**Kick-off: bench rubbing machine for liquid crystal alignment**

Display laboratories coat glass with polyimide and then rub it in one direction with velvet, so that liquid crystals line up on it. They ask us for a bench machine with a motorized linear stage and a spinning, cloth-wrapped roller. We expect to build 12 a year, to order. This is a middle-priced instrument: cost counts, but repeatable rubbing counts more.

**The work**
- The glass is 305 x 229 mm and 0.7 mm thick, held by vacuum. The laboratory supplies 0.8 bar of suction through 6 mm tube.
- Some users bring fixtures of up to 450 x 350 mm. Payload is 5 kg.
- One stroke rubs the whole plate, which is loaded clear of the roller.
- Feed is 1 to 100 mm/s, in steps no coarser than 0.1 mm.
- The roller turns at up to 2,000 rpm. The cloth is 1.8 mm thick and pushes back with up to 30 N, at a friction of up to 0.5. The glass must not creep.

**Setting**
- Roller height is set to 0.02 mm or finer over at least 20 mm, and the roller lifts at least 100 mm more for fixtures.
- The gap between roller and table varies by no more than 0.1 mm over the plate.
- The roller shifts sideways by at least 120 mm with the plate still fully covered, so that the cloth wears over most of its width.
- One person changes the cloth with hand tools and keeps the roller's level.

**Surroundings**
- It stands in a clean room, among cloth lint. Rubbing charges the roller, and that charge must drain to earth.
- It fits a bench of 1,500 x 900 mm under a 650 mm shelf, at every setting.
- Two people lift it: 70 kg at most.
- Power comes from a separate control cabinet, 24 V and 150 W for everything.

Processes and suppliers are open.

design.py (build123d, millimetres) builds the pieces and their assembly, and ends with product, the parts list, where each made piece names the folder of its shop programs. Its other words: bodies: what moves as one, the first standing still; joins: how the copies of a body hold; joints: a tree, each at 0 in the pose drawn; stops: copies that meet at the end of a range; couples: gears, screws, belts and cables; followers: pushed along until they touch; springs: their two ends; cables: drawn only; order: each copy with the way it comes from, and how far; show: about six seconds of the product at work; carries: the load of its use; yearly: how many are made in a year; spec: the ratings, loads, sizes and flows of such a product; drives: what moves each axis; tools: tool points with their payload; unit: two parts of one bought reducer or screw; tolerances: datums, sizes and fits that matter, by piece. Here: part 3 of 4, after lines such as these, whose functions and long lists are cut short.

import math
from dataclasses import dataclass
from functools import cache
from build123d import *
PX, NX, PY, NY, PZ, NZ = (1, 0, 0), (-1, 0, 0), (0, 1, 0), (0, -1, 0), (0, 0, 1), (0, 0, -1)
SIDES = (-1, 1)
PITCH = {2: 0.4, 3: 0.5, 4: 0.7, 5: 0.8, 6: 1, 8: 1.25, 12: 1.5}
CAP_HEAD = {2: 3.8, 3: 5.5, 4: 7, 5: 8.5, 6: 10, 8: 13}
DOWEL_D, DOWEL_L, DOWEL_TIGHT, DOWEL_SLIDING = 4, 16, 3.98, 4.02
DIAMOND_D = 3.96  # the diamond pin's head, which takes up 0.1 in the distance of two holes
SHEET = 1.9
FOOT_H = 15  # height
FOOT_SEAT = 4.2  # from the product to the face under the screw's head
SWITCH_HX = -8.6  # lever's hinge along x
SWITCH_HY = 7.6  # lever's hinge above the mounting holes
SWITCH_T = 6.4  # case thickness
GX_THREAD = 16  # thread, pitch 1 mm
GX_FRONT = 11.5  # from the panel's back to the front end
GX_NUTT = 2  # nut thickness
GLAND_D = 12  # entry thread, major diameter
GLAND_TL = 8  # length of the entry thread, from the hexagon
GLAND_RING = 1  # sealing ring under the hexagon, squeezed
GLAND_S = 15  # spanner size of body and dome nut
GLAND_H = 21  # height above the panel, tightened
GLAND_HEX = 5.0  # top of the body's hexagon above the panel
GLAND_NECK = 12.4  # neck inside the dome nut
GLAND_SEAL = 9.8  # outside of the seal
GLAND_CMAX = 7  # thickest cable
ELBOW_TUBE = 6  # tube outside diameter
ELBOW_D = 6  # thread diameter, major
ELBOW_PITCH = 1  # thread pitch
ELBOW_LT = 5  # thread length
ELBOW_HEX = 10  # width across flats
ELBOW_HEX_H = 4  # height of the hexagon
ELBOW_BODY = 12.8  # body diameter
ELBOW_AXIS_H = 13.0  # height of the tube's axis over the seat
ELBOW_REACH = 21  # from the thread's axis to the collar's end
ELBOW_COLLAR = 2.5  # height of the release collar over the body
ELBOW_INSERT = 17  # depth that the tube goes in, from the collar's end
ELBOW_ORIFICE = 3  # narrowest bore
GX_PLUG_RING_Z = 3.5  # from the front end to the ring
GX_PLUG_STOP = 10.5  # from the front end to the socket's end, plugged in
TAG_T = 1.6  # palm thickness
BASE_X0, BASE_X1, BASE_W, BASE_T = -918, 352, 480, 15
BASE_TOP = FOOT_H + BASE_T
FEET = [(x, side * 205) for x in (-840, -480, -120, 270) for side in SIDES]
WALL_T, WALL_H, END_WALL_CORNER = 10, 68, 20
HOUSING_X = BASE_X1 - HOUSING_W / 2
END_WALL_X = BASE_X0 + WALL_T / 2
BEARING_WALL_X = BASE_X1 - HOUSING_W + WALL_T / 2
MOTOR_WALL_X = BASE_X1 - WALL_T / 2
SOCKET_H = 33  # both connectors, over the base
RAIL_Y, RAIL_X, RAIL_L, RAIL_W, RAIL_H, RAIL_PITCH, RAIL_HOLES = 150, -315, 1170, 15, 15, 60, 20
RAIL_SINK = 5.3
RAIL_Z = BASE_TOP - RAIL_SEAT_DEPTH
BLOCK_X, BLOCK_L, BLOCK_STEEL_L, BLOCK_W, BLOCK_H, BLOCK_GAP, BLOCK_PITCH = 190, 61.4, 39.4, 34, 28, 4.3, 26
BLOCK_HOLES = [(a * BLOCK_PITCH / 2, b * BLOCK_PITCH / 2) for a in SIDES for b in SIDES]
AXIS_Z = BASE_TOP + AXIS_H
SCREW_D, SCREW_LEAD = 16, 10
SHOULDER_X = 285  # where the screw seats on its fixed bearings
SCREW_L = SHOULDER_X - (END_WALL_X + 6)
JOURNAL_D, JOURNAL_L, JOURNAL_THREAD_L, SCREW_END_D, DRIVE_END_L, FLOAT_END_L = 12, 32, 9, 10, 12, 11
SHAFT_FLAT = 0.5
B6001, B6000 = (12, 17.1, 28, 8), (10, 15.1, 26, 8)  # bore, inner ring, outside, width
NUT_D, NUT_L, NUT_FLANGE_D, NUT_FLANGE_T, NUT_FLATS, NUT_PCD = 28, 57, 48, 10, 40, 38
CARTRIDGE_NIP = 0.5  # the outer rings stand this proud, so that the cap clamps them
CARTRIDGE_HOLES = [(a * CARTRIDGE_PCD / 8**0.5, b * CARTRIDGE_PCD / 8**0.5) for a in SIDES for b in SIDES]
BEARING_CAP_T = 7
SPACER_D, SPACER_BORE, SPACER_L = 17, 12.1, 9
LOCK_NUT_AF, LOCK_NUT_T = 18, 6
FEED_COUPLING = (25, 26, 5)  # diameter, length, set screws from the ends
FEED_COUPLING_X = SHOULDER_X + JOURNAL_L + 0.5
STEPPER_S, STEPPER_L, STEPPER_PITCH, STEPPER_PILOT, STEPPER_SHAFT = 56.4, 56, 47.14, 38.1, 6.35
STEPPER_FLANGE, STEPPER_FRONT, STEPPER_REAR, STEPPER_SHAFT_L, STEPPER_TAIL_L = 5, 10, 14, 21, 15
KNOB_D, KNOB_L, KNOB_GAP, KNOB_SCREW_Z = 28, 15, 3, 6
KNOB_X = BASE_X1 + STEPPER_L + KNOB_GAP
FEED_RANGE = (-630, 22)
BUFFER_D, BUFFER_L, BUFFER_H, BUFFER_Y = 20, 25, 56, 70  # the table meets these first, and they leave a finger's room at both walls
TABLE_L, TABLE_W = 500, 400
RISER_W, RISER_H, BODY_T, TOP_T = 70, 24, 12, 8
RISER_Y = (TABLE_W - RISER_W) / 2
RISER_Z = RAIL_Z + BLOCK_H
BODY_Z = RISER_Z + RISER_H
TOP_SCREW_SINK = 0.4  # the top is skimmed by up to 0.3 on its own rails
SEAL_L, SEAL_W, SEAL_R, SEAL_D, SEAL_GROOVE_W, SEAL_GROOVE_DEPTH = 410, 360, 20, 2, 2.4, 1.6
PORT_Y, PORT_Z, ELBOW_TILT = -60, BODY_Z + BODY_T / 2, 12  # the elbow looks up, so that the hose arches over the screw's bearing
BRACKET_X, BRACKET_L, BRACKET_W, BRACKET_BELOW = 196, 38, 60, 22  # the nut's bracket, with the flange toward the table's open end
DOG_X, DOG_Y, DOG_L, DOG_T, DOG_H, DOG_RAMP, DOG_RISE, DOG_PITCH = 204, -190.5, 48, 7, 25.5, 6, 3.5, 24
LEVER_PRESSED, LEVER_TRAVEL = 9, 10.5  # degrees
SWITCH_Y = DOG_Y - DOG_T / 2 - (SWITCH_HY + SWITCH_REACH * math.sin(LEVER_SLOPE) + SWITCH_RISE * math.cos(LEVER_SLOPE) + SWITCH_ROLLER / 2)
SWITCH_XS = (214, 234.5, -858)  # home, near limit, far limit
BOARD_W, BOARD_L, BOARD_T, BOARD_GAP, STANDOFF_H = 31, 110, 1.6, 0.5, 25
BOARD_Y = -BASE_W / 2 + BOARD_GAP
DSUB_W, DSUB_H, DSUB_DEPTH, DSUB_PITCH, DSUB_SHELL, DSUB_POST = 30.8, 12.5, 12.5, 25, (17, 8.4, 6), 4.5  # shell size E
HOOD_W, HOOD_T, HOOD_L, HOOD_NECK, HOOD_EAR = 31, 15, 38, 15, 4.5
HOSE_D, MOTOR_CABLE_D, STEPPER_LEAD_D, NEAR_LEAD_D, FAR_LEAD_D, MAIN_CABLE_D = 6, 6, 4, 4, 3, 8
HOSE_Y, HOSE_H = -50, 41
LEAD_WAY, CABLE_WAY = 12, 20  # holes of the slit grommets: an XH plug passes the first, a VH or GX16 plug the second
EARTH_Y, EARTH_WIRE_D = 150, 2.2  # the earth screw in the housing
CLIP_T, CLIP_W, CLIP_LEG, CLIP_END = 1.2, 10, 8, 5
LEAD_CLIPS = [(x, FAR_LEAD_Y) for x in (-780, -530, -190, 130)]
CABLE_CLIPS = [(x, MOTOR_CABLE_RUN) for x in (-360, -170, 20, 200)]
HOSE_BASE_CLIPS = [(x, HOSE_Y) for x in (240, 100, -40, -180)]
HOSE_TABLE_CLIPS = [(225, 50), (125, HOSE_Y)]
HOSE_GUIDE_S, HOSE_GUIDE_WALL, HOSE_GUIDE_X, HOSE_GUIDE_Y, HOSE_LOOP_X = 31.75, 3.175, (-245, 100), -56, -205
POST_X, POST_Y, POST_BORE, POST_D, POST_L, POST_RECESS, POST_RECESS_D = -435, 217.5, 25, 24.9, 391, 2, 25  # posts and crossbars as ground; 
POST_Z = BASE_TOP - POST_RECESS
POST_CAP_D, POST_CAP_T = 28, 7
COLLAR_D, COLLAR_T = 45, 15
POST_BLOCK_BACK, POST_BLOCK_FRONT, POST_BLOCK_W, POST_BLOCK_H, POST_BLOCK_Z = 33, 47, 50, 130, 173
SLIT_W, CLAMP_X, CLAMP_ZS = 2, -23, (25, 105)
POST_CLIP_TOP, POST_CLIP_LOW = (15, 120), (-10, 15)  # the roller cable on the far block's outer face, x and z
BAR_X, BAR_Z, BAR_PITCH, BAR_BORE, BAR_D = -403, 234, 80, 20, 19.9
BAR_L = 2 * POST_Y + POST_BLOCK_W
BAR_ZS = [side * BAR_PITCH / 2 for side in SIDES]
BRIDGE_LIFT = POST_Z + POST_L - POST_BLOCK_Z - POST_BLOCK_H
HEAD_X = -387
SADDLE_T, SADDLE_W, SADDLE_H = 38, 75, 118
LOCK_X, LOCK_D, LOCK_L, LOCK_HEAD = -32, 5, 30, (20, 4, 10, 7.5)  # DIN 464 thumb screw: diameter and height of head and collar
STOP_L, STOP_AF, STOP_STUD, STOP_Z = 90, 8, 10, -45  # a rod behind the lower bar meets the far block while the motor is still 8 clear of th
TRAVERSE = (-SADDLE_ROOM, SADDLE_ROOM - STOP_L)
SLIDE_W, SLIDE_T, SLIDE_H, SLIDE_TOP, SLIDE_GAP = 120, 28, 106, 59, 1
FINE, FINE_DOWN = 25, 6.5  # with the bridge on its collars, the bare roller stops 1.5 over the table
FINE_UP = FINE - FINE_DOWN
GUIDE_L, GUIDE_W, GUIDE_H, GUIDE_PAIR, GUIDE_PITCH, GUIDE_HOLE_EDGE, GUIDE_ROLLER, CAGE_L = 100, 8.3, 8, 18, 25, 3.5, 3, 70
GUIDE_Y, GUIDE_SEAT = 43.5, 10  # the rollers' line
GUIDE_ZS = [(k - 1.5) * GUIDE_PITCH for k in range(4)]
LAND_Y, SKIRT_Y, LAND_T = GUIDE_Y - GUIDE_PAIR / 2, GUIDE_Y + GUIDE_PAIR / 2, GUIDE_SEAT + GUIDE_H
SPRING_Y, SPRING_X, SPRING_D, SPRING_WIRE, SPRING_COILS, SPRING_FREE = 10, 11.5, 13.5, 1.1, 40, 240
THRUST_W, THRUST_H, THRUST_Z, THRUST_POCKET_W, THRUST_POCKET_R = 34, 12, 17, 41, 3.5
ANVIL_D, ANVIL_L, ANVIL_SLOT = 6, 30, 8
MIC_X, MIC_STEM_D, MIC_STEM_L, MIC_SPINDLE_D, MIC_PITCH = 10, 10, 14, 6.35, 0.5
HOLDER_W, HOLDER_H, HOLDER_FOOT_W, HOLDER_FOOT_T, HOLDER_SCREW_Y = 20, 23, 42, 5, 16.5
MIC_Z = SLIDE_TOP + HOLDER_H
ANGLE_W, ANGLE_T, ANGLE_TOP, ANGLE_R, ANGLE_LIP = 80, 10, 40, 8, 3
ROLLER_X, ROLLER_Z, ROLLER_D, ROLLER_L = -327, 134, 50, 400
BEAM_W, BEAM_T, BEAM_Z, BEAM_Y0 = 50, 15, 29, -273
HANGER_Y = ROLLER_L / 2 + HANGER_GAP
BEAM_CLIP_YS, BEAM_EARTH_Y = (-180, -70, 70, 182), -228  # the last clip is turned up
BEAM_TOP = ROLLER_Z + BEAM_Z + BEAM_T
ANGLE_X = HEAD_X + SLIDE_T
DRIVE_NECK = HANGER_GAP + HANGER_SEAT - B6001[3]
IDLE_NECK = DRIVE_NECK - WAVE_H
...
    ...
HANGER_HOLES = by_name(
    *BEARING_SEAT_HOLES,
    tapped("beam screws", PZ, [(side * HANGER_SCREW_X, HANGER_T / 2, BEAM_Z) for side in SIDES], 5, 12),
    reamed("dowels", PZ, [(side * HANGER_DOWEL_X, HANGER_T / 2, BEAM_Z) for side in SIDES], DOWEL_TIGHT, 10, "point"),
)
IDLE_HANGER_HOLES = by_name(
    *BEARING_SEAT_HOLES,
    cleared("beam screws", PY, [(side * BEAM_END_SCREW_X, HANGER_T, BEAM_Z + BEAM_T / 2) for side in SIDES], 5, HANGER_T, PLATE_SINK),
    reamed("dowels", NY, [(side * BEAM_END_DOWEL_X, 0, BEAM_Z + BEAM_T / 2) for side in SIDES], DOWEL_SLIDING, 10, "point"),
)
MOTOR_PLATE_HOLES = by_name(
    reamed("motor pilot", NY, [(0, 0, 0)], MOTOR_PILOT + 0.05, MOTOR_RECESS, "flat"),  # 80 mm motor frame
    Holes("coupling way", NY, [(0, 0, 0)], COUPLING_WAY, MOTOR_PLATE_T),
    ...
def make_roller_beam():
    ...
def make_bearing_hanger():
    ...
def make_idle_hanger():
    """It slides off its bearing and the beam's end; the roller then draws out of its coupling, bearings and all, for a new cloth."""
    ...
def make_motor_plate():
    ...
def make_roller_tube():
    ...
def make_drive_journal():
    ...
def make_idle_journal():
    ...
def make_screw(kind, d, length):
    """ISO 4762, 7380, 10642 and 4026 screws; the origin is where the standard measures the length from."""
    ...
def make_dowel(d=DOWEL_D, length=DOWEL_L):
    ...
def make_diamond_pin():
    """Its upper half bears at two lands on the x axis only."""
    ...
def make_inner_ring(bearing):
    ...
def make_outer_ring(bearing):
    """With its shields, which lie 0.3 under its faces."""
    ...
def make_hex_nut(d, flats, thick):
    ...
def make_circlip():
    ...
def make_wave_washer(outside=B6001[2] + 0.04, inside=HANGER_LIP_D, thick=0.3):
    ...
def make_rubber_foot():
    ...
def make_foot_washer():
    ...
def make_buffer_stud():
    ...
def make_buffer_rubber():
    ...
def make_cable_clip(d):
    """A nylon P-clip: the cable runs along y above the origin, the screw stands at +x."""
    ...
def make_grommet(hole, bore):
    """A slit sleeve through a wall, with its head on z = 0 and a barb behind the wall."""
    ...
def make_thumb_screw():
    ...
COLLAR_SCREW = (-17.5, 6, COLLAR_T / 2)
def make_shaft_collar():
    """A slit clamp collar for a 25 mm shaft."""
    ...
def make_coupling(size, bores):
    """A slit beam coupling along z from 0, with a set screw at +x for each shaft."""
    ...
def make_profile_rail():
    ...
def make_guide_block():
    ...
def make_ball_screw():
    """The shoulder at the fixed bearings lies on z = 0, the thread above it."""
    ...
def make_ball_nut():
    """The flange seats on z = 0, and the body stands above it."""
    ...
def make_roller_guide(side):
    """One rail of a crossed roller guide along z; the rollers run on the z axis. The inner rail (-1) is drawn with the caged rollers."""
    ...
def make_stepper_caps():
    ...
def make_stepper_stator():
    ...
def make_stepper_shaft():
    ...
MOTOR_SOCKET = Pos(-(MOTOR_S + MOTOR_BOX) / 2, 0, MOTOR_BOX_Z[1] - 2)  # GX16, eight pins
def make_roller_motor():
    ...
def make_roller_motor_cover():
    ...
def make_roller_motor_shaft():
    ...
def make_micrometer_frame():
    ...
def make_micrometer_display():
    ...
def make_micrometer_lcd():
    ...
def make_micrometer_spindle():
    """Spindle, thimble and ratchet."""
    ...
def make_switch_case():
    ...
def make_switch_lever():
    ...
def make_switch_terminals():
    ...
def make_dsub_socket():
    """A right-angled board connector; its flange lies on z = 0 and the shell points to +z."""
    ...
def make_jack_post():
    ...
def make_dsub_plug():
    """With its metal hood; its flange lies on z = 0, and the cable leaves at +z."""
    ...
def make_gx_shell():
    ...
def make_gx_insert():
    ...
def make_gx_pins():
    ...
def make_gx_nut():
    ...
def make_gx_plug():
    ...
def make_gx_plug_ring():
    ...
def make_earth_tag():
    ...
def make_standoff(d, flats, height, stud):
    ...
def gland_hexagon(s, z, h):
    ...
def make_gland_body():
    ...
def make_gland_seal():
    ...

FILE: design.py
def make_gland_dome_nut():
    low, mouth = GLAND_HEX + 1, GLAND_CMAX / 2 + 0.7
    with BuildPart() as nut:
        add(gland_hexagon(GLAND_S, low, 0.64 * GLAND_H - low))
        with BuildSketch(Plane.XZ):  # the rounded dome
            with BuildLine():
                Polyline((0, low), (0.48 * GLAND_S, low), (0.48 * GLAND_S, 0.7 * GLAND_H))
                RadiusArc((0.48 * GLAND_S, 0.7 * GLAND_H), (mouth + 0.5, GLAND_H), -0.42 * GLAND_S)
                Polyline((mouth + 0.5, GLAND_H), (0, GLAND_H), (0, low))
            make_face()
        revolve(axis=Axis.Z)
        with BuildSketch(Plane.XZ):  # thread, then the cone that squeezes the seal
            Polygon((0, low - 1), (GLAND_NECK / 2 + 0.05, low - 1), (GLAND_NECK / 2 + 0.05, 0.67 * GLAND_H), (GLAND_SEAL / 2, 0.7 * GLAND_H + 0.1), (mouth, 0.93 * GLAND_H), (mouth, GLAND_H + 1), (0, GLAND_H + 1), align=None)
        revolve(axis=Axis.Z, mode=Mode.SUBTRACT)
    return nut.part


def make_elbow_stud():
    with BuildPart() as stud:
        with BuildSketch():
            RegularPolygon(ELBOW_HEX / 2, 6, major_radius=False)
        extrude(amount=ELBOW_HEX_H)
        Cylinder(ELBOW_D / 2, ELBOW_LT, align=(Align.CENTER, Align.CENTER, Align.MAX))
        chamfer(stud.faces().sort_by(Axis.Z)[0].edges(), ELBOW_PITCH * 0.6)
        Cylinder(ELBOW_ORIFICE / 2 + 1, ELBOW_HEX_H + 4, align=(Align.CENTER, Align.CENTER, Align.MIN))  # the body swivels on this
        Cylinder(ELBOW_ORIFICE / 2, 80, mode=Mode.SUBTRACT)
    return stud.part


def make_elbow_body():
    up, out = (Align.CENTER, Align.CENTER, Align.MIN), (0, 90, 0)
    with BuildPart() as body:
        with Locations((0, 0, ELBOW_HEX_H + 0.1)):
            Cylinder(ELBOW_BODY / 2, ELBOW_AXIS_H - ELBOW_HEX_H - 0.1, align=up)
        with Locations(Location((0, 0, ELBOW_AXIS_H), out)):
            Cylinder(ELBOW_BODY / 2, ELBOW_REACH - ELBOW_COLLAR, align=up)
            Sphere(ELBOW_BODY / 2)
        chamfer(body.faces().sort_by(Axis.X)[-1].edges(), 0.6)
        with Locations((0, 0, ELBOW_HEX_H)):
            Cylinder(ELBOW_ORIFICE / 2 + 1.05, 4.1, align=up, mode=Mode.SUBTRACT)
            Cylinder(ELBOW_ORIFICE / 2, ELBOW_AXIS_H - ELBOW_HEX_H, align=up, mode=Mode.SUBTRACT)
        with Locations(Location((0, 0, ELBOW_AXIS_H), out)):
            Cylinder(ELBOW_ORIFICE / 2, ELBOW_REACH, align=up, mode=Mode.SUBTRACT)
        with Locations(Location((ELBOW_REACH - ELBOW_INSERT, 0, ELBOW_AXIS_H), out)):
            Cylinder(ELBOW_TUBE / 2 + 0.1, ELBOW_INSERT, align=up, mode=Mode.SUBTRACT)  # the tube stops here
        with Locations(Location((ELBOW_REACH - ELBOW_COLLAR - 6, 0, ELBOW_AXIS_H), out)):
            Cylinder(ELBOW_TUBE / 2 + 1, 6, align=up, mode=Mode.SUBTRACT)  # room for the collar's sleeve
    return body.part


def make_elbow_collar():
    up, out, x = (Align.CENTER, Align.CENTER, Align.MIN), (0, 90, 0), ELBOW_REACH - ELBOW_COLLAR
    with BuildPart() as collar:
        with Locations(Location((x - 4.5, 0, ELBOW_AXIS_H), out)):
            Cylinder(ELBOW_TUBE / 2 + 0.95, 4.5 + ELBOW_COLLAR, align=up)
        with Locations(Location((x + 1.1, 0, ELBOW_AXIS_H), out)):
            Cylinder(ELBOW_TUBE / 2 + 2, ELBOW_COLLAR - 1.1, align=up)
        chamfer(collar.faces().sort_by(Axis.X)[-1].edges(), 0.3)
        with Locations(Location((x, 0, ELBOW_AXIS_H), out)):
            Cylinder(ELBOW_TUBE / 2 + 0.1, 20, mode=Mode.SUBTRACT)
    return collar.part


def make_seal_cord():
    with BuildSketch() as course:
        RectangleRounded(SEAL_L, SEAL_W, SEAL_R)
    path = course.sketch.wire()
    with BuildPart() as cord:
        with BuildSketch(Plane(path @ 0, z_dir=path % 0)):
            Circle(SEAL_D / 2)
        sweep(path=path)
    return cord.part


# ---------------------------------------------------------------- where things sit
BASE = Pos(0, 0, BASE_TOP)
HEAD = Pos(HEAD_X, 0, BAR_Z)
BEAM = Pos(ROLLER_X, 0, ROLLER_Z + BEAM_Z)
ANGLE = Pos(ANGLE_X, 0, BEAM_TOP)
MICROMETER = HEAD * Pos(MIC_X, 0, MIC_Z)
NEAR_PLATE = facing(NY, (HOUSING_X, -BASE_W / 2, BASE_TOP))
FAR_PLATE = facing(PY, (HOUSING_X, BASE_W / 2, BASE_TOP), NX)
DSUB, GX = NEAR_PLATE * Pos(0, SOCKET_H), FAR_PLATE * Pos(0, SOCKET_H)
RISERS = [Pos(0, -RISER_Y, RISER_Z), Pos(0, RISER_Y, RISER_Z) * Rot(0, 0, 180)]
POST_BLOCKS = [Pos(x, y, POST_BLOCK_Z) for x, y in POSTS]
COLLARS = [place * Pos(0, 0, -COLLAR_T) for place in POST_BLOCKS]
GUIDES = [HEAD * Pos(GUIDE_SEAT + GUIDE_H / 2, side * GUIDE_Y) * Rot(0, 0, 90 - 90 * side) for side in SIDES]
SWITCHES = [BASE * Pos(x, SWITCH_Y) for x in SWITCH_XS]
LEVER_HINGE = Pos(SWITCH_HX, SWITCH_HY, SWITCH_T / 2)
PRESSED = LEVER_HINGE * Rot(0, 0, -LEVER_PRESSED) * LEVER_HINGE.inverse()
BUFFERS = [facing(PX, (END_WALL_X + WALL_T / 2, 0, BASE_TOP + BUFFER_H)), facing(NX, (BEARING_WALL_X - WALL_T / 2, BUFFER_Y, BASE_TOP + BUFFER_H))]
ELBOW = facing(PX, (TABLE_L / 2, PORT_Y, PORT_Z)) * Rot(0, 0, ELBOW_TILT)
HOSE_GUIDE = facing(NZ, (0, HOSE_GUIDE_Y, BODY_Z))
GLAND = facing(PX, (BASE_X1, HOSE_Y, BASE_TOP + HOSE_H))
BEAM_BACK, BEAM_MIDDLE = ROLLER_X - BEAM_W / 2, BEAM_TOP - BEAM_T / 2
BEAM_CLIPS = [facing(NX, (BEAM_BACK, y, BEAM_MIDDLE - way[2] * CLIP_REACH), way) for y, way in zip(BEAM_CLIP_YS, (PZ, PZ, PZ, NZ))]
POST_CLIPS = [POST_BLOCKS[1] * facing(PY, (x, POST_BLOCK_W / 2, z), way) for (x, z), way in ((POST_CLIP_TOP, NZ), (POST_CLIP_LOW, PX))]
BASE_TAG, BEAM_TAG = facing(PZ, (HOUSING_X, EARTH_Y, BASE_TOP), PY), facing(NX, (BEAM_BACK, BEAM_EARTH_Y, BEAM_MIDDLE), NY)
DRIVE_HANGER, IDLE_HANGER = Pos(ROLLER_X, -HANGER_Y, ROLLER_Z) * Rot(0, 0, 180), Pos(ROLLER_X, HANGER_Y, ROLLER_Z)
TABLE_CLIPS = [facing(NZ, (x, y, BODY_Z), NY) for x, y in HOSE_TABLE_CLIPS]


def on_base(clips):
    return [facing(PZ, (x, y, BASE_TOP), NY) for x, y in clips]


def on_screw(x, way=PX):
    """On the ball screw's axis, with flats and set screws upward."""
    return facing(way, (x, 0, AXIS_Z), PZ)


def on_roller(y, way):
    """On the roller's axis, with flats and set screws toward the table."""
    return facing(way, (ROLLER_X, y, ROLLER_Z), PX)


STEPPER, MOTOR = on_screw(BASE_X1, NX), on_roller(MOTOR_Y, PY)
MOTOR_PLUG = MOTOR * MOTOR_SOCKET * Pos(0, 0, GX_FRONT - GX_PLUG_STOP)
FIXED_BEARINGS = [on_screw(SHOULDER_X + k * B6001[3]) for k in range(2)]
ROLLER_BEARINGS = [on_roller(-ROLLER_L / 2 - DRIVE_NECK, NY), on_roller(ROLLER_L / 2 + IDLE_NECK, PY)]
FEED_JOINT, ROLLER_JOINT = on_screw(FEED_COUPLING_X), on_roller(ROLLER_COUPLING_Y, NY)


def seats(place, holes, proud=0):
    """The places of the screws in a pattern of holes."""
    sink = holes.counterbore[1] if holes.counterbore else 0
    return [place * facing(holes.face, p) * Pos(0, 0, proud - sink) for p in holes.points]


def on_flat(place, shaft_d, z, length):
    """The place of a set screw whose tip bears on a shaft's flat."""
    return place * facing(PX, (shaft_d / 2 - SHAFT_FLAT + length, 0, z))


WALL_PINS = seats(BASE, BASE_HOLES["wall dowels"], -DOWEL_L / 2)
# Each of these pairs is a dowel and a diamond pin, whose lands stand square to the line between them
HANGER_PINS = seats(DRIVE_HANGER, HANGER_HOLES["dowels"], -DOWEL_L / 2)
MOTOR_PLATE_PINS, IDLE_PINS = (seats(BEAM, BEAM_HOLES[name], -DOWEL_L / 2) for name in ("motor plate dowels", "idle hanger dowels"))
BEAM_DIAMOND_PINS = [pins[1] * Rot(0, 0, 90) for pins in (HANGER_PINS, IDLE_PINS, MOTOR_PLATE_PINS)]
LEAD_GROMMETS = seats(BASE * Pos(BEARING_WALL_X, 0), BEARING_WALL_HOLES["switch leads"])
STEPPER_GROMMET = seats(BASE * Pos(MOTOR_WALL_X, 0), MOTOR_WALL_HOLES["stepper lead"])[0]
CABLE_GROMMETS = seats(BASE * Pos(BEARING_WALL_X, 0), BEARING_WALL_HOLES["hose and motor cable"])

# name: standard, thread, length, places
SCREWS = {
    "Foot screw": ("ISO4762", 5, 10, seats(BASE, BASE_HOLES["feet"], FOOT_SEAT)),
    "Rail screw": ("ISO4762", 4, 20, seats(BASE, BASE_HOLES["rail screws"], RAIL_H - RAIL_SINK)),
    "Wall screw": ("ISO4762", 4, 20, seats(BASE, BASE_HOLES["wall screw heads"], -WALL_SINK)),
    "Post screw": ("ISO4762", 8, 25, [facing(NZ, (x, y, FOOT_H)) for x, y in POSTS]),
    "Bearing cap screw": ("ISO4762", 4, 30, [facing(PX, (BEARING_WALL_X + WALL_T / 2, y, AXIS_Z + z)) for y, z in CARTRIDGE_HOLES]),
    "Stepper screw": ("ISO4762", 4, 12, seats(BASE * Pos(MOTOR_WALL_X, 0), MOTOR_WALL_HOLES["NEMA 23 screws"], STEPPER_FLANGE)),
    "Feed set screw, thread lock": ("ISO4026", 4, 8, [on_flat(FEED_JOINT, SCREW_END_D, FEED_COUPLING[2], 8), on_flat(FEED_JOINT, STEPPER_SHAFT, FEED_COUPLING[1] - FEED_COUPLING[2], 8), on_flat(on_screw(KNOB_X), STEPPER_SHAFT, KNOB_SCREW_Z, 8)]),
    "Switch screw": ("ISO4762", 2, 12, seats(BASE, BASE_HOLES["switch screws"], SWITCH_T)),
    "Clip screw": ("ISO7380", 4, 8, seats(BASE, BASE_HOLES["cable clips"], 2 * CLIP_T)),
    "Earth screw": ("ISO7380", 4, 8, [tag * Pos(0, 0, TAG_T) for tag in (BASE_TAG, BEAM_TAG)]),
    "Board screw": ("ISO7380", 3, 6, seats(BASE, BASE_HOLES["board standoffs"], STANDOFF_H + BOARD_T)),
    "Cover screw": ("ISO7380", 3, 8, [BASE * Pos(HOUSING_X + x, y, WALL_H + SHEET) for x, y in COVER_HOLES]),
    "End plate screw": ("ISO7380", 3, 8, [plate * Pos(x, z, SHEET) for plate in (NEAR_PLATE, FAR_PLATE) for x, z in END_PLATE_HOLES]),
    "Plug screw": ("ISO7380", 3, 8, [NEAR_PLATE * Pos(x, z, SHEET + DSUB_POST + HOOD_EAR) for x, z in DSUB_HOLES]),
    "Nut screw": ("ISO4762", 5, 20, seats(Pos(BRACKET_X, 0, AXIS_Z), NUT_BRACKET_HOLES["nut screws"], NUT_FLANGE_T)),
    "Block screw": ("ISO4762", 4, 20, [seat for place in RISERS for seat in seats(place, RISER_HOLES["guide block screws"])]),
    "Dog screw": ("ISO7380-2", 3, 25, seats(RISERS[0], RISER_HOLES["dog screws"])),
    "Body screw": ("ISO4762", 5, 16, seats(Pos(0, 0, BODY_Z), BODY_HOLES["riser and bracket screws"])),
    "Hose clip screw": ("ISO7380", 4, 8, seats(Pos(0, 0, BODY_Z), BODY_HOLES["hose clips"], 2 * CLIP_T)),
    "Hose guide screw": ("ISO7380", 3, 8, seats(Pos(0, 0, BODY_Z), BODY_HOLES["hose guide"], HOSE_GUIDE_WALL)),
    "Table top screw": ("ISO10642", 3, 16, seats(Pos(0, 0, BODY_Z + BODY_T), TOP_HOLES["edge screws"], -TOP_SCREW_SINK)),
    "Collar screw": ("ISO4762", 5, 16, [place * facing(PY, COLLAR_SCREW) for place in COLLARS]),
    "Post cap screw": ("ISO10642", 8, 20, [Pos(x, y, POST_Z + POST_L + POST_CAP_T - 0.05) for x, y in POSTS]),
    "Clamp screw": ("ISO4762", 6, 30, [seat for place in POST_BLOCKS for seat in seats(place, POST_BLOCK_HOLES["clamp screws"])]),
    "Bar set screw": ("ISO4026", 6, 10, [facing(way, (BAR_X, y, BAR_Z + way[2] * ((BAR_PITCH + BAR_D) / 2 + 10))) for way in (NZ, PZ) for _, y in POSTS]),
    "Post clip screw": ("ISO7380", 4, 8, seats(POST_BLOCKS[1], POST_BLOCK_HOLES["cable clips"], 2 * CLIP_T)),
    "Saddle screw": ("ISO4762", 5, 30, seats(HEAD, SADDLE_HOLES["slide screws"])),
    "Inner guide screw": ("ISO4762", 4, 12, seats(HEAD, SLIDE_BASE_HOLES["guide screws"])),
    "Seat screw": ("ISO4762", 4, 12, seats(HEAD * Pos(0, 0, -SLIDE_H / 2), SEAT_HOLES["slide screws"])),
    "Holder screw": ("ISO4762", 3, 12, seats(HEAD, SLIDE_BASE_HOLES["holder screws"], HOLDER_FOOT_T)),
    "Stem clamp screw": ("ISO4762", 4, 16, seats(HEAD * Pos(0, 0, SLIDE_TOP), HOLDER_HOLES["clamp screw"])),
    "Outer guide screw": ("ISO4762", 4, 12, seats(HEAD, SLIDE_PLATE_HOLES["guide screws"])),
    "Thrust block screw": ("ISO4762", 4, 12, seats(HEAD, SLIDE_PLATE_HOLES["thrust block screws"])),
    "Preload screw, thread lock": ("ISO4026", 3, 6, seats(HEAD, SLIDE_PLATE_HOLES["preload screws"], 6 + SKIRT_Y - SLIDE_W / 2)),
    "Bracket screw": ("ISO4762", 5, 12, seats(ANGLE, ANGLE_HOLES["slide screws"])),
    "Beam screw": ("ISO4762", 5, 20, seats(BEAM, BEAM_HOLES["bracket screws"], ANGLE_T)),
    "Hanger screw": ("ISO4762", 5, 20, seats(BEAM, BEAM_HOLES["hanger screws"])),

    "Idle hanger screw": ("ISO4762", 5, 20, seats(IDLE_HANGER, IDLE_HANGER_HOLES["beam screws"])),
    "Motor plate screw": ("ISO7380", 5, 16, seats(Pos(ROLLER_X, MOTOR_Y, ROLLER_Z), MOTOR_PLATE_HOLES["beam screws"])),
    "Roller motor screw": ("ISO4762", 6, 16, seats(Pos(ROLLER_X, MOTOR_Y, ROLLER_Z), MOTOR_PLATE_HOLES["motor screws"], MOTOR_FLANGE)),
    "Beam clip screw": ("ISO7380", 4, 8, seats(BEAM, BEAM_HOLES["cable clips"], 2 * CLIP_T)),
    "Roller set screw, thread lock": ("ISO4026", 4, 8, [on_flat(ROLLER_JOINT, DRIVE_STUB_D, z, 8) for z in (ROLLER_COUPLING[2], ROLLER_COUPLING[1] - ROLLER_COUPLING[2])]),
}


def screws(name):
    *size, places = SCREWS[name]
    return [place * make_screw(*size) for place in places]


def each(places, piece):
    return [place * piece for place in places]


if __name__ == "__main__":
    lever, dowel, diamond, clip = make_switch_lever(), make_dowel(), make_diamond_pin(), make_cable_clip(HOSE_D)
    assembly = Compound(children=[
        BASE * make_base_plate(),  # Base plate-1
        *each([Pos(x, y, FOOT_H) for x, y in FEET], make_rubber_foot()),  # Rubber foot
        *each([Pos(x, y, FOOT_H) for x, y in FEET], make_foot_washer()),  # Foot washer
        *screws("Foot screw"),  # Foot screw
        *each([Pos(RAIL_X, side * RAIL_Y, RAIL_Z) for side in SIDES], make_profile_rail()),  # Profile rail
        *screws("Rail screw"),  # Rail screw
        BASE * Pos(END_WALL_X, 0) * make_end_wall(),  # End wall-1
        BASE * Pos(BEARING_WALL_X, 0) * make_bearing_wall(),  # Bearing wall-1
        BASE * Pos(MOTOR_WALL_X, 0) * make_motor_wall(),  # Motor wall-1
        *each(WALL_PINS[::2], dowel),  # Wall dowel
        *each(WALL_PINS[1::2], diamond),  # Diamond pin
        *screws("Wall screw"),  # Wall screw
        *each(BUFFERS, make_buffer_stud()),  # Buffer stud
        *each(BUFFERS, make_buffer_rubber()),  # Buffer
        BASE * Pos(HOUSING_X, 0, WALL_H) * make_housing_cover(),  # Housing cover-1
        *screws("Cover screw"),  # Cover screw
        NEAR_PLATE * make_near_end_plate(),  # Near end plate-1
        FAR_PLATE * make_far_end_plate(),  # Far end plate-1
        *screws("End plate screw"),  # End plate screw
        on_screw(SHOULDER_X, NX) * make_ball_screw(),  # Ball screw-1
        on_screw(SHOULDER_X + CARTRIDGE_NIP) * make_bearing_housing(),  # Bearing housing-1
        on_screw(SHOULDER_X - BEARING_CAP_T) * make_bearing_cap(),  # Bearing cap-1
        *screws("Bearing cap screw"),  # Bearing cap screw
        *each(FIXED_BEARINGS, make_inner_ring(B6001)),  # Fixed bearing inner ring
        *each(FIXED_BEARINGS, make_outer_ring(B6001)),  # Fixed bearing outer ring
        on_screw(SHOULDER_X + 2 * B6001[3]) * make_bearing_spacer(),  # Bearing spacer-1
        on_screw(SHOULDER_X + 2 * B6001[3] + SPACER_L) * make_hex_nut(JOURNAL_D, LOCK_NUT_AF, LOCK_NUT_T),  # Lock nut, thread lock-1
        on_screw(SHOULDER_X - SCREW_L, NX) * make_inner_ring(B6000),  # Floating bearing inner ring-1
        on_screw(SHOULDER_X - SCREW_L, NX) * make_outer_ring(B6000),  # Floating bearing outer ring-1
        on_screw(SHOULDER_X - SCREW_L - B6000[3] - 0.05, NX) * make_circlip(),  # Circlip-1
        FEED_JOINT * make_coupling(FEED_COUPLING, (SCREW_END_D, STEPPER_SHAFT)),  # Feed coupling-1
        STEPPER * make_stepper_caps(),  # Stepper caps-1
        STEPPER * make_stepper_stator(),  # Stepper stator-1
        STEPPER * make_stepper_shaft(),  # Stepper shaft-1
        *screws("Stepper screw"),  # Stepper screw
        on_screw(KNOB_X) * make_hand_knob(),  # Hand knob-1
        *screws("Feed set screw, thread lock"),  # Feed set screw, thread lock
        *each(SWITCHES[:1], make_switch_case()),  # Home switch
        SWITCHES[0] * PRESSED * lever,  # Home switch lever-1
        *each(SWITCHES[1:], make_switch_case()),  # Limit switch
        *each(SWITCHES[1:], lever),  # Limit switch lever
        *each(SWITCHES, make_switch_terminals()),  # Switch terminals
        *screws("Switch screw"),  # Switch screw
        *each(seats(BASE, BASE_HOLES["board standoffs"]), make_standoff(3, 5.5, STANDOFF_H, 6)),  # Standoff
        BASE * Pos(HOUSING_X, BOARD_Y, STANDOFF_H) * make_junction_board(),  # Junction board-1
        *screws("Board screw"),  # Board screw
        DSUB * make_dsub_socket(),  # D-sub socket-1
        *each([NEAR_PLATE * Pos(x, z, SHEET) for x, z in DSUB_HOLES], make_jack_post()),  # Jack post
        DSUB * Pos(0, 0, SHEET + DSUB_POST) * make_dsub_plug(),  # D-sub plug-1
        *screws("Plug screw"),  # Plug screw
        GX * make_gx_shell(),  # Roller socket-1
        GX * make_gx_insert(),  # Roller socket insert-1
        GX * make_gx_pins(),  # Roller socket pins-1
        GX * Pos(0, 0, SHEET - 2) * make_gx_nut(),  # Roller socket nut-1
        GLAND * make_gland_body(),  # Hose gland-1
        GLAND * make_gland_seal(),  # Hose gland seal-1
        GLAND * make_gland_dome_nut(),  # Hose gland nut-1
        *each(LEAD_GROMMETS, make_grommet(LEAD_WAY, NEAR_LEAD_D)),  # Lead grommet
        STEPPER_GROMMET * make_grommet(CABLE_WAY, STEPPER_LEAD_D),  # Stepper grommet-1
        *each(CABLE_GROMMETS, make_grommet(CABLE_WAY, MOTOR_CABLE_D)),  # Cable grommet
        *each(on_base(LEAD_CLIPS), make_cable_clip(FAR_LEAD_D)),  # Lead clip
        *each(on_base(CABLE_CLIPS + HOSE_BASE_CLIPS), clip),  # Cable clip
        *screws("Clip screw"),  # Clip screw
        *each([BASE_TAG, BEAM_TAG], make_earth_tag()),  # Earth tag
        *screws("Earth screw"),  # Earth screw
        *each([Pos(x, y, POST_Z) for x, y in POSTS], make_post()),  # Post
        *screws("Post screw"),  # Post screw
        *each(COLLARS, make_shaft_collar()),  # Safety collar
        *screws("Collar screw"),  # Collar screw
        *each([Pos(x, y, POST_Z + POST_L) for x, y in POSTS], make_post_cap()),  # Post cap
        *screws("Post cap screw"),  # Post cap screw
        *each([Pos(a * BLOCK_X, b * RAIL_Y, RAIL_Z) for b in SIDES for a in SIDES], make_guide_block()),  # Guide block
        *each(RISERS, make_riser()),  # Riser
        *screws("Block screw"),  # Block screw
        *each([Pos(side * DOG_X, DOG_Y, RISER_Z) for side in SIDES], make_switch_dog()),  # Switch dog
        *screws("Dog screw"),  # Dog screw
        facing(NX, (BRACKET_X + BRACKET_L, 0, AXIS_Z)) * make_ball_nut(),  # Ball nut-1
        Pos(BRACKET_X, 0, AXIS_Z) * make_nut_bracket(),  # Nut bracket-1
        *screws("Nut screw"),  # Nut screw
        Pos(0, 0, BODY_Z) * make_table_body(),  # Table body-1
        *screws("Body screw"),  # Body screw
        Pos(0, 0, BODY_Z + BODY_T - SEAL_GROOVE_DEPTH + SEAL_D / 2) * make_seal_cord(),  # Seal cord-1
        Pos(0, 0, BODY_Z + BODY_T) * make_table_top(),  # Table top-1
        *screws("Table top screw"),  # Table top screw
        ELBOW * make_elbow_stud(),  # Elbow stud-1
        ELBOW * make_elbow_body(),  # Vacuum elbow-1
        ELBOW * make_elbow_collar(),  # Elbow collar-1
        *each(TABLE_CLIPS, clip),  # Hose clip
        *screws("Hose clip screw"),  # Hose clip screw
        HOSE_GUIDE * make_hose_guide(),  # Hose guide-1
        *screws("Hose guide screw"),  # Hose guide screw
        *each(POST_BLOCKS, make_post_block()),  # Post block
        *screws("Clamp screw"),  # Clamp screw
        *each([facing(PY, (BAR_X, -BAR_L / 2, BAR_Z + z)) for z in BAR_ZS], make_crossbar()),  # Crossbar
        *screws("Bar set screw"),  # Bar set screw
        *each(POST_CLIPS, clip),  # Post clip
        *screws("Post clip screw"),  # Post clip screw
        HEAD * make_saddle(),  # Saddle-1
        HEAD * Pos(LOCK_X, 0, SADDLE_H / 2) * make_thumb_screw(),  # Traverse lock-1
        HEAD * facing(PY, (LOCK_X, SADDLE_W / 2, STOP_Z)) * make_standoff(5, STOP_AF, STOP_L, STOP_STUD),  # Traverse stop-1
        *screws("Saddle screw"),  # Saddle screw
        HEAD * make_slide_base(),  # Slide base-1
        *each(GUIDES, make_roller_guide(-1)),  # Inner guide rail
        *screws("Inner guide screw"),  # Inner guide screw
        HEAD * Pos(0, 0, -SLIDE_H / 2) * make_spring_seat(),  # Spring seat-1
        *screws("Seat screw"),  # Seat screw
        *each([HEAD * Pos(SPRING_X, side * SPRING_Y, -SLIDE_H / 2) for side in SIDES], make_lift_spring()),  # Lift spring
        HEAD * Pos(0, 0, SLIDE_TOP) * make_micrometer_holder(),  # Micrometer holder-1
        *screws("Holder screw"),  # Holder screw
        *screws("Stem clamp screw"),  # Stem clamp screw
        MICROMETER * make_micrometer_frame(),  # Micrometer frame-1
        MICROMETER * make_micrometer_display(),  # Micrometer housing-1
        MICROMETER * make_micrometer_lcd(),  # Micrometer display-1
        MICROMETER * make_micrometer_spindle(),  # Micrometer spindle-1
        HEAD * make_slide_plate(),  # Slide plate-1
        *each(GUIDES, make_roller_guide(1)),  # Outer guide rail
        *screws("Outer guide screw"),  # Outer guide screw
        *screws("Preload screw, thread lock"),  # Preload screw, thread lock
        HEAD * Pos(0, 0, THRUST_Z) * make_thrust_block(),  # Thrust block-1
        HEAD * Pos(MIC_X, 0, THRUST_Z) * make_dowel(ANVIL_D, ANVIL_L),  # Anvil pin-1
        *screws("Thrust block screw"),  # Thrust block screw
        ANGLE * make_angle_bracket(),  # Angle bracket-1
        *screws("Bracket screw"),  # Bracket screw
        BEAM * make_roller_beam(),  # Roller beam-1
        *screws("Beam screw"),  # Beam screw
        DRIVE_HANGER * make_bearing_hanger(),  # Bearing hanger-1
        *screws("Hanger screw"),  # Hanger screw
        IDLE_HANGER * make_idle_hanger(),  # Idle hanger-1
        *screws("Idle hanger screw"),  # Idle hanger screw
        *each([HANGER_PINS[0], IDLE_PINS[0]], dowel),  # Hanger dowel
        *each(BEAM_DIAMOND_PINS, diamond),  # Beam diamond pin
        Pos(ROLLER_X, MOTOR_Y, ROLLER_Z) * make_motor_plate(),  # Motor plate-1
        MOTOR_PLATE_PINS[0] * dowel,  # Motor plate dowel-1
        *screws("Motor plate screw"),  # Motor plate screw
        MOTOR * make_roller_motor(),  # Roller motor-1
        MOTOR * make_roller_motor_cover(),  # Roller motor cover-1
        MOTOR * make_roller_motor_shaft(),  # Roller motor shaft-1
        *screws("Roller motor screw"),  # Roller motor screw
        MOTOR_PLUG * make_gx_plug(),  # Motor plug-1
        MOTOR_PLUG * make_gx_plug_ring(),  # Motor plug ring-1
        *each(BEAM_CLIPS, clip),  # Beam clip
        *screws("Beam clip screw"),  # Beam clip screw
        on_roller(0, PY) * make_roller_tube(),  # Roller tube-1
        on_roller(-ROLLER_L / 2, NY) * make_drive_journal(),  # Drive journal-1
        on_roller(ROLLER_L / 2, PY) * make_idle_journal(),  # Idle journal-1
        *each(ROLLER_BEARINGS, make_inner_ring(B6001)),  # Roller bearing inner ring
        *each(ROLLER_BEARINGS, make_outer_ring(B6001)),  # Roller bearing outer ring
        ROLLER_BEARINGS[1] * Pos(0, 0, B6001[3]) * make_wave_washer(),  # Wave washer-1
        ROLLER_JOINT * make_coupling(ROLLER_COUPLING, (DRIVE_STUB_D, DRIVE_STUB_D)),  # Roller coupling-1
        *screws("Roller set screw, thread lock"),  # Roller set screw, thread lock
    ])


# ---------------------------------------------------------------- product
def made(name, finish="black anodised", material="aluminium 6061-T6"):
    return {name: {"folder": name.lower().replace(" ", "_"), "material": material, "finish": finish}}


def bought(unit, material, finish, grams, *threads, **more):
    return {"bought": unit, "material": material, "finish": finish, "grams": grams, **({"threads": list(threads)} if threads else {}), **more}


def thread(d, start, end, male=False, pitch=None):
    return {"male": male, "d": d, "pitch": pitch or PITCH[d], "from": list(start), "to": list(end)}


def copies(*names):
    """Copy names: a screw's name gives all its copies, (name, n) the first n, and any other name its only copy."""
    counts = [name if isinstance(name, tuple) else (name, len(SCREWS[name][3]) if name in SCREWS else 1) for name in names]
    return [f"{name}-{k + 1}" for name, count in counts for k in range(count)]


def put(names, way, travel):
    return {"put": [names] if isinstance(names, str) else names, "from": list(way), "travel": travel}


def drive_in(name, which=slice(None)):
    """The step that drives those screws in along their own axis."""
    _, _, length, places = SCREWS[name]
    return put(copies(name)[which], [round(v) for v in places[which][0].z_axis.direction], length + 30)


def group(name, *steps):
    return {"group": name, "steps": list(steps)}


def coupling_threads(size, bores):
    return [thread(4, (size[0] / 2, 0, z), (bore / 2, 0, z)) for z, bore in zip((size[2], size[1] - size[2]), bores)]


def guide_threads(side):
    y = side * (GUIDE_PAIR / 2 - GUIDE_HOLE_EDGE)
    return [thread(4, (-GUIDE_H / 2, y, z), (GUIDE_H / 2, y, z)) for z in GUIDE_ZS]


def point(place, *offset):
    return [round(v, 2) for v in (place * Pos(*(offset or (0, 0, 0)))).position]


RAIL_UNIT = "profile rail and carriage 15, standard, 1170 long, 11.4 kN"
SCREW_UNIT = f"ball screw and nut {SCREW_D} x {SCREW_LEAD}, thread {SCREW_L:g} long, 10.8 kN"
STEPPER_UNIT = "NEMA stepper motor 23, 56 x 56, double D shaft 6.35, 1.2 N m, 2.8 A"
MOTOR_UNIT = "brushless motor 80 mm frame with Hall sensors and GX16 socket, 24 V 90 W, 0.43 N m, 2000 rpm"
GUIDE_UNIT = "crossed roller guide, 3 mm rollers, 100 long, 1.9 kN"
MICROMETER_UNIT = "digital micrometer head 25 mm, 0.5 mm a turn, stem 10, with spindle lock"
SWITCH_UNIT = "subminiature microswitch with lever, roller, 20 x 10, 5 A, solder"
THRUST_UNIT = "angular contact ball bearing 7001, 12 x 28 x 8"
ELBOW_UNIT = "push-in elbow M6, 6 mm tube, swivelling, 10 bar"
FOOT_UNIT = "rubber foot 30 x 15, screw hole M5, 21 kg"
BUFFER_UNIT = f"polyurethane rubber stop buffer {BUFFER_D} x {BUFFER_L}, 90 Shore A, stud M6 x 10"
GLAND_UNIT = "cable gland M12 x 1.5, cable 3.5 to 7 mm, nylon, IP68"
GX_UNIT = "GX aviation connector, 16 mm panel socket, 8 pins, 125 V, 5 A"
GX_PLUG_UNIT = "GX aviation connector, 16 mm cable plug with screen clamp, 8 contacts, 125 V, 5 A"
DIAMOND_PIN = bought(f"diamond locating pin {DIAMOND_D} x 8, press-fit shank 4 m6 x 8", "bearing steel", "ground steel", 1.4)
CLIP_6 = bought("nylon P-clip 6 mm, 10 wide, M4, black", "pa6", "black plastic", 0.65, flexible=True)
SWITCH_CASE, SWITCH_LEVER = bought(SWITCH_UNIT, "pbt", "black plastic", 1.3), bought(SWITCH_UNIT, "stainless steel 301", "stainless steel", 0.25)

PIECES = {
    **{name: entry for piece in (
        "Base plate", "End wall", "Bearing wall", "Motor wall", "Bearing housing", "Bearing cap", "Hand knob", "Riser", "Table body", "Nut bracket", "Switch dog", "Post cap", "Post block", "Saddle",
        "Slide base", "Slide plate", "Thrust block", "Spring seat", "Micrometer holder", "Angle bracket", "Roller beam", "Bearing hanger", "Idle hanger", "Motor plate") for name, entry in made(piece).items()},
    **made("Hose guide", material="aluminium 6063-T6"),
    **made("Housing cover", material="aluminium 5052-H32"),
    **made("Near end plate", material="aluminium 5052-H32"),
    **made("Far end plate", material="aluminium 5052-H32"),
    **made("Table top", "dark grey anodised aluminium"),
    **made("Roller tube", "aluminium"),
    **made("Post", "chrome", "steel C45"),
    **made("Crossbar", "chrome", "steel C45"),
    **made("Drive journal", "stainless steel", "stainless steel 303"),
    **made("Idle journal", "stainless steel", "stainless steel 303"),
    **made("Bearing spacer", "stainless steel", "stainless steel 303"),
    **made("Lift spring", "bright steel", "spring steel"),
    **made("Junction board", "green plastic", "FR4"),
    **{name: {"bought": f"{kind} M{d}x{length}", "finish": "blackened steel" if name == "Clip screw" else "stainless steel"} for name, (kind, d, length, _) in SCREWS.items()},
    **{name: {"bought": f"ISO2338 {DOWEL_D}x{DOWEL_L}"} for name in ("Wall dowel", "Hanger dowel", "Motor plate dowel")},
    "Dog screw": bought("flanged button head screw ISO 7380-2, M3 x 25", "stainless steel 304", "stainless steel", 1.4, thread(3, (0, 0, 0), (0, 0, -SCREWS["Dog screw"][2]), True)),
    "Diamond pin": DIAMOND_PIN,
    "Beam diamond pin": DIAMOND_PIN,
    "Anvil pin": bought("hardened dowel pin ISO 8734 6 x 30", "bearing steel", "ground steel", 6.6),
    "Rubber foot": bought(FOOT_UNIT, "rubber", "black rubber", 9.9),
    "Foot washer": bought(FOOT_UNIT, "zinc steel", "zinc steel", 0.8),
    "Buffer stud": bought(BUFFER_UNIT, "zinc steel", "blackened steel", 7, thread(6, (0, 0, 0), (0, 0, -WALL_T), True)),
    "Buffer": bought(BUFFER_UNIT, "rubber", "black rubber", 8.5),
    "Profile rail": bought(RAIL_UNIT, "bearing steel", "ground steel", 1700),
    "Guide block": bought(RAIL_UNIT, "bearing steel", "ground steel", 180, *[thread(4, (x, y, BLOCK_H), (x, y, BLOCK_H - 5)) for x, y in BLOCK_HOLES]),
    "Ball screw": bought(SCREW_UNIT, "bearing steel", "bright steel", 1770, thread(SCREW_D, (0, 0, 0), (0, 0, SCREW_L), True, SCREW_LEAD), thread(JOURNAL_D, (0, 0, -JOURNAL_L), (0, 0, JOURNAL_THREAD_L - JOURNAL_L), True, 1)),
    "Ball nut": bought(SCREW_UNIT, "bearing steel", "grey steel", 241, thread(SCREW_D, (0, 0, -NUT_FLANGE_T), (0, 0, NUT_L - NUT_FLANGE_T), False, SCREW_LEAD)),
    "Fixed bearing inner ring": bought(THRUST_UNIT, "bearing steel", "ground steel", 7),
    "Fixed bearing outer ring": bought(THRUST_UNIT, "bearing steel", "ground steel", 15),
    "Floating bearing inner ring": {"bought": "BEARING 6000"},
    "Floating bearing outer ring": {"bought": "BEARING 6000"},
    "Roller bearing inner ring": {"bought": "BEARING 6001"},
    "Roller bearing outer ring": {"bought": "BEARING 6001"},
    "Lock nut, thread lock": {"bought": "ISO4035 M12x1"},
    "Circlip": bought("shaft circlip DIN 471 10 x 1, groove 9.6 x 1.1", "spring steel", "blackened spring steel", 0.43, flexible=True),
    "Wave washer": bought("wave spring washer for bearing 6001, overlap type that clings in its bore, 28 x 23 x 0.3, 40 N", "spring steel", "bright steel", 0.43, flexible=True),
    "Feed coupling": bought("slit beam coupling 25 x 26, bores 10 and 6.35, 2 N m", "aluminium", "aluminium", 28, *coupling_threads(FEED_COUPLING, (SCREW_END_D, STEPPER_SHAFT))),
    "Roller coupling": bought("slit beam coupling 30 x 40, bores 10 and 10, 4 N m", "aluminium", "aluminium", 62, *coupling_threads(ROLLER_COUPLING, (DRIVE_STUB_D, DRIVE_STUB_D))),
    "Stepper caps": bought(STEPPER_UNIT, "die-cast aluminium", "aluminium", 130),
    "Stepper stator": bought(STEPPER_UNIT, "laminated steel", "black paint", 550),
    "Stepper shaft": bought(STEPPER_UNIT, "stainless steel 303", "ground steel", 22),
    "Roller motor": bought(MOTOR_UNIT, "die-cast aluminium", "#566068 paint", 900, thread(GX_THREAD, point(MOTOR_SOCKET, 0, 0, 2), point(MOTOR_SOCKET, 0, 0, GX_FRONT), True, 1)),
    "Roller motor cover": bought(MOTOR_UNIT, "aluminium", "aluminium", 18),
    "Roller motor shaft": bought(MOTOR_UNIT, "stainless steel 303", "ground steel", 40),
    "Motor plug": bought(GX_PLUG_UNIT, "zinc alloy, nickel plated", "nickel", 17.9),
    "Motor plug ring": bought(GX_PLUG_UNIT, "zinc alloy, nickel plated", "nickel", 5.8, thread(GX_THREAD, (0, 0, GX_PLUG_RING_Z), (0, 0, GX_PLUG_STOP + 1.5), False, 1)),
    "Earth tag": bought("bare crimp ring terminal M4, 2.5 mm2", "copper", "tin-plated", 1.4),
    "Inner guide rail": bought(GUIDE_UNIT, "bearing steel", "ground steel", 48, *guide_threads(-1)),
    "Outer guide rail": bought(GUIDE_UNIT, "bearing steel", "ground steel", 45, *guide_threads(1)),
    "Micrometer frame": bought(MICROMETER_UNIT, "steel", "satin chrome", 115, thread(MIC_SPINDLE_D, (0, 0, 55), (0, 0, 75), False, MIC_PITCH)),
    "Micrometer housing": bought(MICROMETER_UNIT, "abs", "#5d6b7a plastic", 35),
    "Micrometer display": bought(MICROMETER_UNIT, "glass", "#b9c2b0 plastic", 2),
    "Micrometer spindle": bought(MICROMETER_UNIT, "steel", "satin chrome", 75, thread(MIC_SPINDLE_D, (0, 0, 35), (0, 0, 95), True, MIC_PITCH)),
    "Traverse lock": bought(f"knurled thumb screw DIN 464 M{LOCK_D} x {LOCK_L}, with collar, head 20 x 11.5", "stainless steel 303", "stainless steel", 18, thread(LOCK_D, (0, 0, 0), (0, 0, -LOCK_L), True)),
    "Traverse stop": bought(f"male-female hexagon standoff M5 x {STOP_L} + {STOP_STUD}, {STOP_AF} across flats, stainless", "stainless steel 303", "stainless steel", 39, thread(5, (0, 0, 0), (0, 0, -STOP_STUD), True)),
    "Safety collar": bought("slit clamp collar 25 x 45 x 15, M5", "steel", "blackened steel", 120, thread(5, (COLLAR_SCREW[0], -SLIT_W / 2, COLLAR_T / 2), (COLLAR_SCREW[0], -13, COLLAR_T / 2))),
    "Home switch": SWITCH_CASE,
    "Home switch lever": SWITCH_LEVER,
    "Limit switch": SWITCH_CASE,
    "Limit switch lever": SWITCH_LEVER,
    "Switch terminals": bought(SWITCH_UNIT, "brass", "silver-plated", 0.28),
    "Standoff": bought("male-female hexagon standoff M3 x 25 + 6, 5.5 across flats, brass", "brass", "brass", 5.6, thread(3, (0, 0, 0), (0, 0, -6), True), thread(3, (0, 0, STANDOFF_H), (0, 0, STANDOFF_H - 6))),
    "D-sub socket": bought("D-sub connector, 9 pins, right-angled, for boards, 5 A", "zinc steel", "nickel", 9, *[thread(3, (x, 0, 0), (x, 0, -6)) for x, _ in DSUB_HOLES]),
    "Jack post": bought("D-sub jack post M3", "brass", "nickel", 0.9, thread(3, (0, 0, 0), (0, 0, -6.5), True), thread(3, (0, 0, DSUB_POST), (0, 0, DSUB_POST - 4.1))),
    "D-sub plug": bought("D-sub cable plug, 9 pins, with metal hood, 5 A", "zinc", "nickel", 38),
    "Roller socket": bought(GX_UNIT, "zinc alloy, nickel plated", "nickel", 9.6, thread(GX_THREAD, (0, 0, 0), (0, 0, GX_FRONT), True, 1)),
    "Roller socket insert": bought(GX_UNIT, "phenolic", "black plastic", 1.2),
    "Roller socket pins": bought(GX_UNIT, "brass, silver plated", "brass", 0.91),
    "Roller socket nut": bought(GX_UNIT, "brass, nickel plated", "nickel", 1.4, thread(GX_THREAD, (0, 0, 2), (0, 0, 2 + GX_NUTT), False, 1)),
    "Hose gland": bought(GLAND_UNIT, "pa6", "black plastic", 2, thread(GLAND_D, (0, 0, GLAND_RING), (0, 0, GLAND_RING - GLAND_TL), True)),
    "Hose gland seal": bought(GLAND_UNIT, "rubber", "black rubber", 0.6),
    "Hose gland nut": bought(GLAND_UNIT, "pa6", "black plastic", 1.3),
    "Elbow stud": bought(ELBOW_UNIT, "brass", "brass", 3.8, thread(ELBOW_D, (0, 0, 0), (0, 0, -ELBOW_LT), True)),
    "Vacuum elbow": bought(ELBOW_UNIT, "pbt", "black plastic", 3.9),
    "Elbow collar": bought(ELBOW_UNIT, "pom", "blue plastic", 0.26),
    "Seal cord": bought("O-ring cord 2 mm, NBR 50 Shore A, joined to a ring", "rubber NBR", "black rubber", 6),
    "Lead grommet": bought(f"slit rubber sleeve grommet for a {LEAD_WAY} mm hole, bore 4, 10 mm wall", "rubber", "black rubber", 1.7),
    "Stepper grommet": bought(f"slit rubber sleeve grommet for a {CABLE_WAY} mm hole, bore 4, 10 mm wall", "rubber", "black rubber", 5),
    "Cable grommet": bought(f"slit rubber sleeve grommet for a {CABLE_WAY} mm hole, bore 6, 10 mm wall", "rubber", "black rubber", 4.8),
    "Lead clip": bought("nylon P-clip 3 mm, 10 wide, M4, black", "pa6", "black plastic", 0.45, flexible=True),
    "Cable clip": CLIP_6,
    "Hose clip": CLIP_6,
    "Beam clip": CLIP_6,
    "Post clip": CLIP_6,
}

BODIES = {
    "frame": ["Base plate-1"],
    "table": copies(("Guide block", 4), ("Riser", 2), "Block screw", ("Switch dog", 2), "Dog screw", "Ball nut", "Nut bracket", "Nut screw", "Table body", "Body screw", "Seal cord", "Table top", "Table top screw",
                    "Elbow stud", "Vacuum elbow", "Elbow collar", ("Hose clip", 2), "Hose clip screw", "Hose guide", "Hose guide screw"),
    "ball screw": copies("Ball screw", ("Fixed bearing inner ring", 2), "Bearing spacer", "Lock nut, thread lock", "Floating bearing inner ring", "Circlip", "Feed coupling", "Stepper shaft", "Hand knob", "Feed set screw, thread lock"),
    "bridge": copies(("Post block", 2), "Clamp screw", ("Crossbar", 2), "Bar set screw", ("Post clip", 2), "Post clip screw"),
    "head": copies("Saddle", "Traverse lock", "Traverse stop", "Saddle screw", "Slide base", ("Inner guide rail", 2), "Inner guide screw", "Spring seat", "Seat screw", ("Lift spring", 2), "Micrometer holder", "Holder screw", "Stem clamp screw",
                   "Micrometer frame", "Micrometer housing", "Micrometer display"),
    "thimble": ["Micrometer spindle-1"],
    "roller frame": copies("Slide plate", ("Outer guide rail", 2), "Outer guide screw", "Preload screw, thread lock", "Thrust block", "Anvil pin", "Thrust block screw", "Angle bracket", "Bracket screw", "Roller beam", "Beam screw",
                           "Bearing hanger", "Hanger screw", "Idle hanger", "Idle hanger screw", ("Hanger dowel", 2), ("Beam diamond pin", 3), "Motor plate", "Motor plate dowel", "Motor plate screw",
                           "Roller motor", "Roller motor cover", "Roller motor screw", "Motor plug", "Motor plug ring", ("Beam clip", len(BEAM_CLIPS)), "Beam clip screw",
                           ("Roller bearing outer ring", 2), "Wave washer") + ["Earth tag-2", "Earth screw-2"],
    "roller": copies("Roller tube", "Drive journal", "Idle journal", ("Roller bearing inner ring", 2), "Roller coupling", "Roller set screw, thread lock", "Roller motor shaft"),
    "home lever": ["Home switch lever-1"],
    "near limit lever": ["Limit switch lever-1"],
    "far limit lever": ["Limit switch lever-2"],
}

MIC_TURN = 360 / MIC_PITCH  # degrees a millimetre
JOINTS = [
    {"name": "feed", "type": "slide", "on": "frame", "moves": "table", "at": [0, 0, AXIS_Z], "axis": PX, "range": FEED_RANGE},
    {"name": "ball screw", "type": "hinge", "on": "frame", "moves": "ball screw", "at": [SHOULDER_X, 0, AXIS_Z], "axis": PX},
    {"name": "coarse height", "type": "slide", "on": "frame", "moves": "bridge", "at": [POST_X, 0, BAR_Z], "axis": PZ, "range": [0, BRIDGE_LIFT], "holds_by": ["Post block-1", "Post-1"]},
    {"name": "traverse", "type": "slide", "on": "bridge", "moves": "head", "at": [BAR_X, 0, BAR_Z], "axis": PY, "range": TRAVERSE, "holds_by": ["Saddle-1", "Crossbar-2"]},
    {"name": "micrometer", "type": "screw", "on": "head", "moves": "thimble", "at": point(MICROMETER), "axis": PZ, "pitch": MIC_PITCH, "range": [-FINE_DOWN * MIC_TURN, FINE_UP * MIC_TURN]},
    {"name": "fine height", "type": "slide", "on": "head", "moves": "roller frame", "at": point(HEAD, GUIDE_SEAT + GUIDE_H / 2, 0, 0), "axis": PZ, "range": [-FINE_DOWN, FINE_UP]},
    {"name": "roller", "type": "hinge", "on": "roller frame", "moves": "roller", "at": [ROLLER_X, 0, ROLLER_Z], "axis": PY},
    {"name": "home switch", "type": "hinge", "on": "frame", "moves": "home lever", "at": point(SWITCHES[0] * LEVER_HINGE), "axis": NZ, "range": [-LEVER_PRESSED, LEVER_TRAVEL - LEVER_PRESSED]},
    {"name": "near limit", "type": "hinge", "on": "frame", "moves": "near limit lever", "at": point(SWITCHES[1] * LEVER_HINGE), "axis": NZ, "range": [0, LEVER_TRAVEL]},
    {"name": "far limit", "type": "hinge", "on": "frame", "moves": "far limit lever", "at": point(SWITCHES[2] * LEVER_HINGE), "axis": NZ, "range": [0, LEVER_TRAVEL]},
]

JOINS = [
    *[[pin, "Base plate-1", "press"] for pin in copies(("Wall dowel", 3), ("Diamond pin", 3))],
    *[[pin, "Bearing hanger-1", "press"] for pin in copies("Hanger dowel", "Beam diamond pin")],
    *[[pin, "Roller beam-1", "press"] for pin in ("Hanger dowel-2", "Beam diamond pin-2", "Motor plate dowel-1", "Beam diamond pin-3")],
    ["Micrometer frame-1", "Micrometer holder-1", "clamp"],
    *[[f"Safety collar-{k}", f"Post-{k}", "clamp"] for k in (1, 2)],
    ["Anvil pin-1", "Thrust block-1", "press"],
    ["Wave washer-1", "Idle hanger-1", "press"],  # it springs into the bore, and so stays in the hanger when that comes off
    ["Drive journal-1", "Roller tube-1", "press"],
    ["Idle journal-1", "Roller tube-1", "press"],
    ["Roller bearing inner ring-1", "Drive journal-1", "press"],  # the three bearing seats are up to 0.02 tight by their tolerances, and drawn at nominal size
    ["Roller bearing inner ring-2", "Idle journal-1", "press"],
    ["Floating bearing inner ring-1", "Ball screw-1", "press"],
    ["Roller socket insert-1", "Roller socket-1", "crimp"],  # sold as one: the insert is locked in its shell
    ["Vacuum elbow-1", "Elbow stud-1", "crimp"],  # sold as one: the body is snapped over its stud and can swivel
    ["D-sub socket-1", "Junction board-1", "solder"],
]

COVERED_RAIL_SCREWS = [name for name, (x, _, _) in zip(copies("Rail screw"), BASE_HOLES["rail screws"].points) if abs(abs(x) - BLOCK_X) < (BLOCK_L + CAP_HEAD[4]) / 2]
OPEN_RAIL_SCREWS = [name for name in copies("Rail screw") if name not in COVERED_RAIL_SCREWS]
# Screws that set something are driven at their step and tightened later, which the steps leave out: the dogs' before the table body goes on,
# the nut's from the table's open end with the table run 100 out, the crossbars' on the posts, and the bracket's with the roller on two gauge blocks.
# Before the posts go on, the table top is skimmed by up to 0.3 as it runs on its own rails, then taken off, anodised and put back.
# With its journals pressed in, the roller is ground on their centre holes to 0.02 of run-out, and balanced to G 2.5 by drilling the plugs' faces.
# Leads come with their plugs on: they go through the bare wall holes, and grommets and clips are opened and put round them
ORDER = [
    {"put": ["Base plate-1"]},
    *[put([f"Rubber foot-{k}", f"Foot washer-{k}"], NZ, 30) for k in range(1, len(FEET) + 1)],
    drive_in("Foot screw"),
    put(copies(("Wall dowel", 3), ("Diamond pin", 3)), PZ, 20),
    put(["Profile rail-1", "Guide block-1", "Guide block-2"], PZ, 40),
    put(["Profile rail-2", "Guide block-3", "Guide block-4"], PZ, 40),
    put(OPEN_RAIL_SCREWS, PZ, 50),
    {**put(COVERED_RAIL_SCREWS, PZ, 50), "aside": {block: [-RAIL_PITCH * 2 / 3, 0, 0] for block in copies(("Guide block", 4))}},
    put(copies(("Standoff", 4)), PZ, 20),
    put(["Home switch-1", "Home switch lever-1", "Switch terminals-1"], PZ, 20),
    put(["Limit switch-1", "Limit switch lever-1", "Switch terminals-2"], PZ, 20),
    put(["Limit switch-2", "Limit switch lever-2", "Switch terminals-3"], PZ, 20),
    drive_in("Switch screw"),
    put(copies(("Lead clip", len(LEAD_CLIPS)), ("Cable clip", len(CABLE_CLIPS + HOSE_BASE_CLIPS))), PZ, 20),
    drive_in("Clip screw"),
    put("Earth tag-1", PZ, 10),
    drive_in("Earth screw", slice(1)),
    group("screw drive",
          {"put": ["Ball screw-1", "Ball nut-1"]},
          put("Nut bracket-1", NX, SCREW_L),
          drive_in("Nut screw"),
          put("Bearing cap-1", PX, 60),
          put(["Fixed bearing inner ring-1", "Fixed bearing outer ring-1"], PX, 50),
          put(["Fixed bearing inner ring-2", "Fixed bearing outer ring-2"], PX, 50),
          put("Bearing housing-1", PX, 50),
          put("Bearing spacer-1", PX, 40),
          put("Lock nut, thread lock-1", PX, 30),
          put("Bearing wall-1", PX, 40),
          drive_in("Bearing cap screw"),
          put(["Floating bearing inner ring-1", "Floating bearing outer ring-1"], NX, 20),
          put("Circlip-1", NX, 10),
          put("End wall-1", NX, 20)),
    put("@screw drive", PZ, 80),
    put("Motor wall-1", PZ, 80),
    drive_in("Wall screw"),
    put(["Buffer stud-1", "Buffer-1"], PX, 15),
    put(["Buffer stud-2", "Buffer-2"], NX, 15),
    put(copies(("Lead grommet", 2), ("Cable grommet", 2)), NX, 15),
    put("Stepper grommet-1", PX, 15),
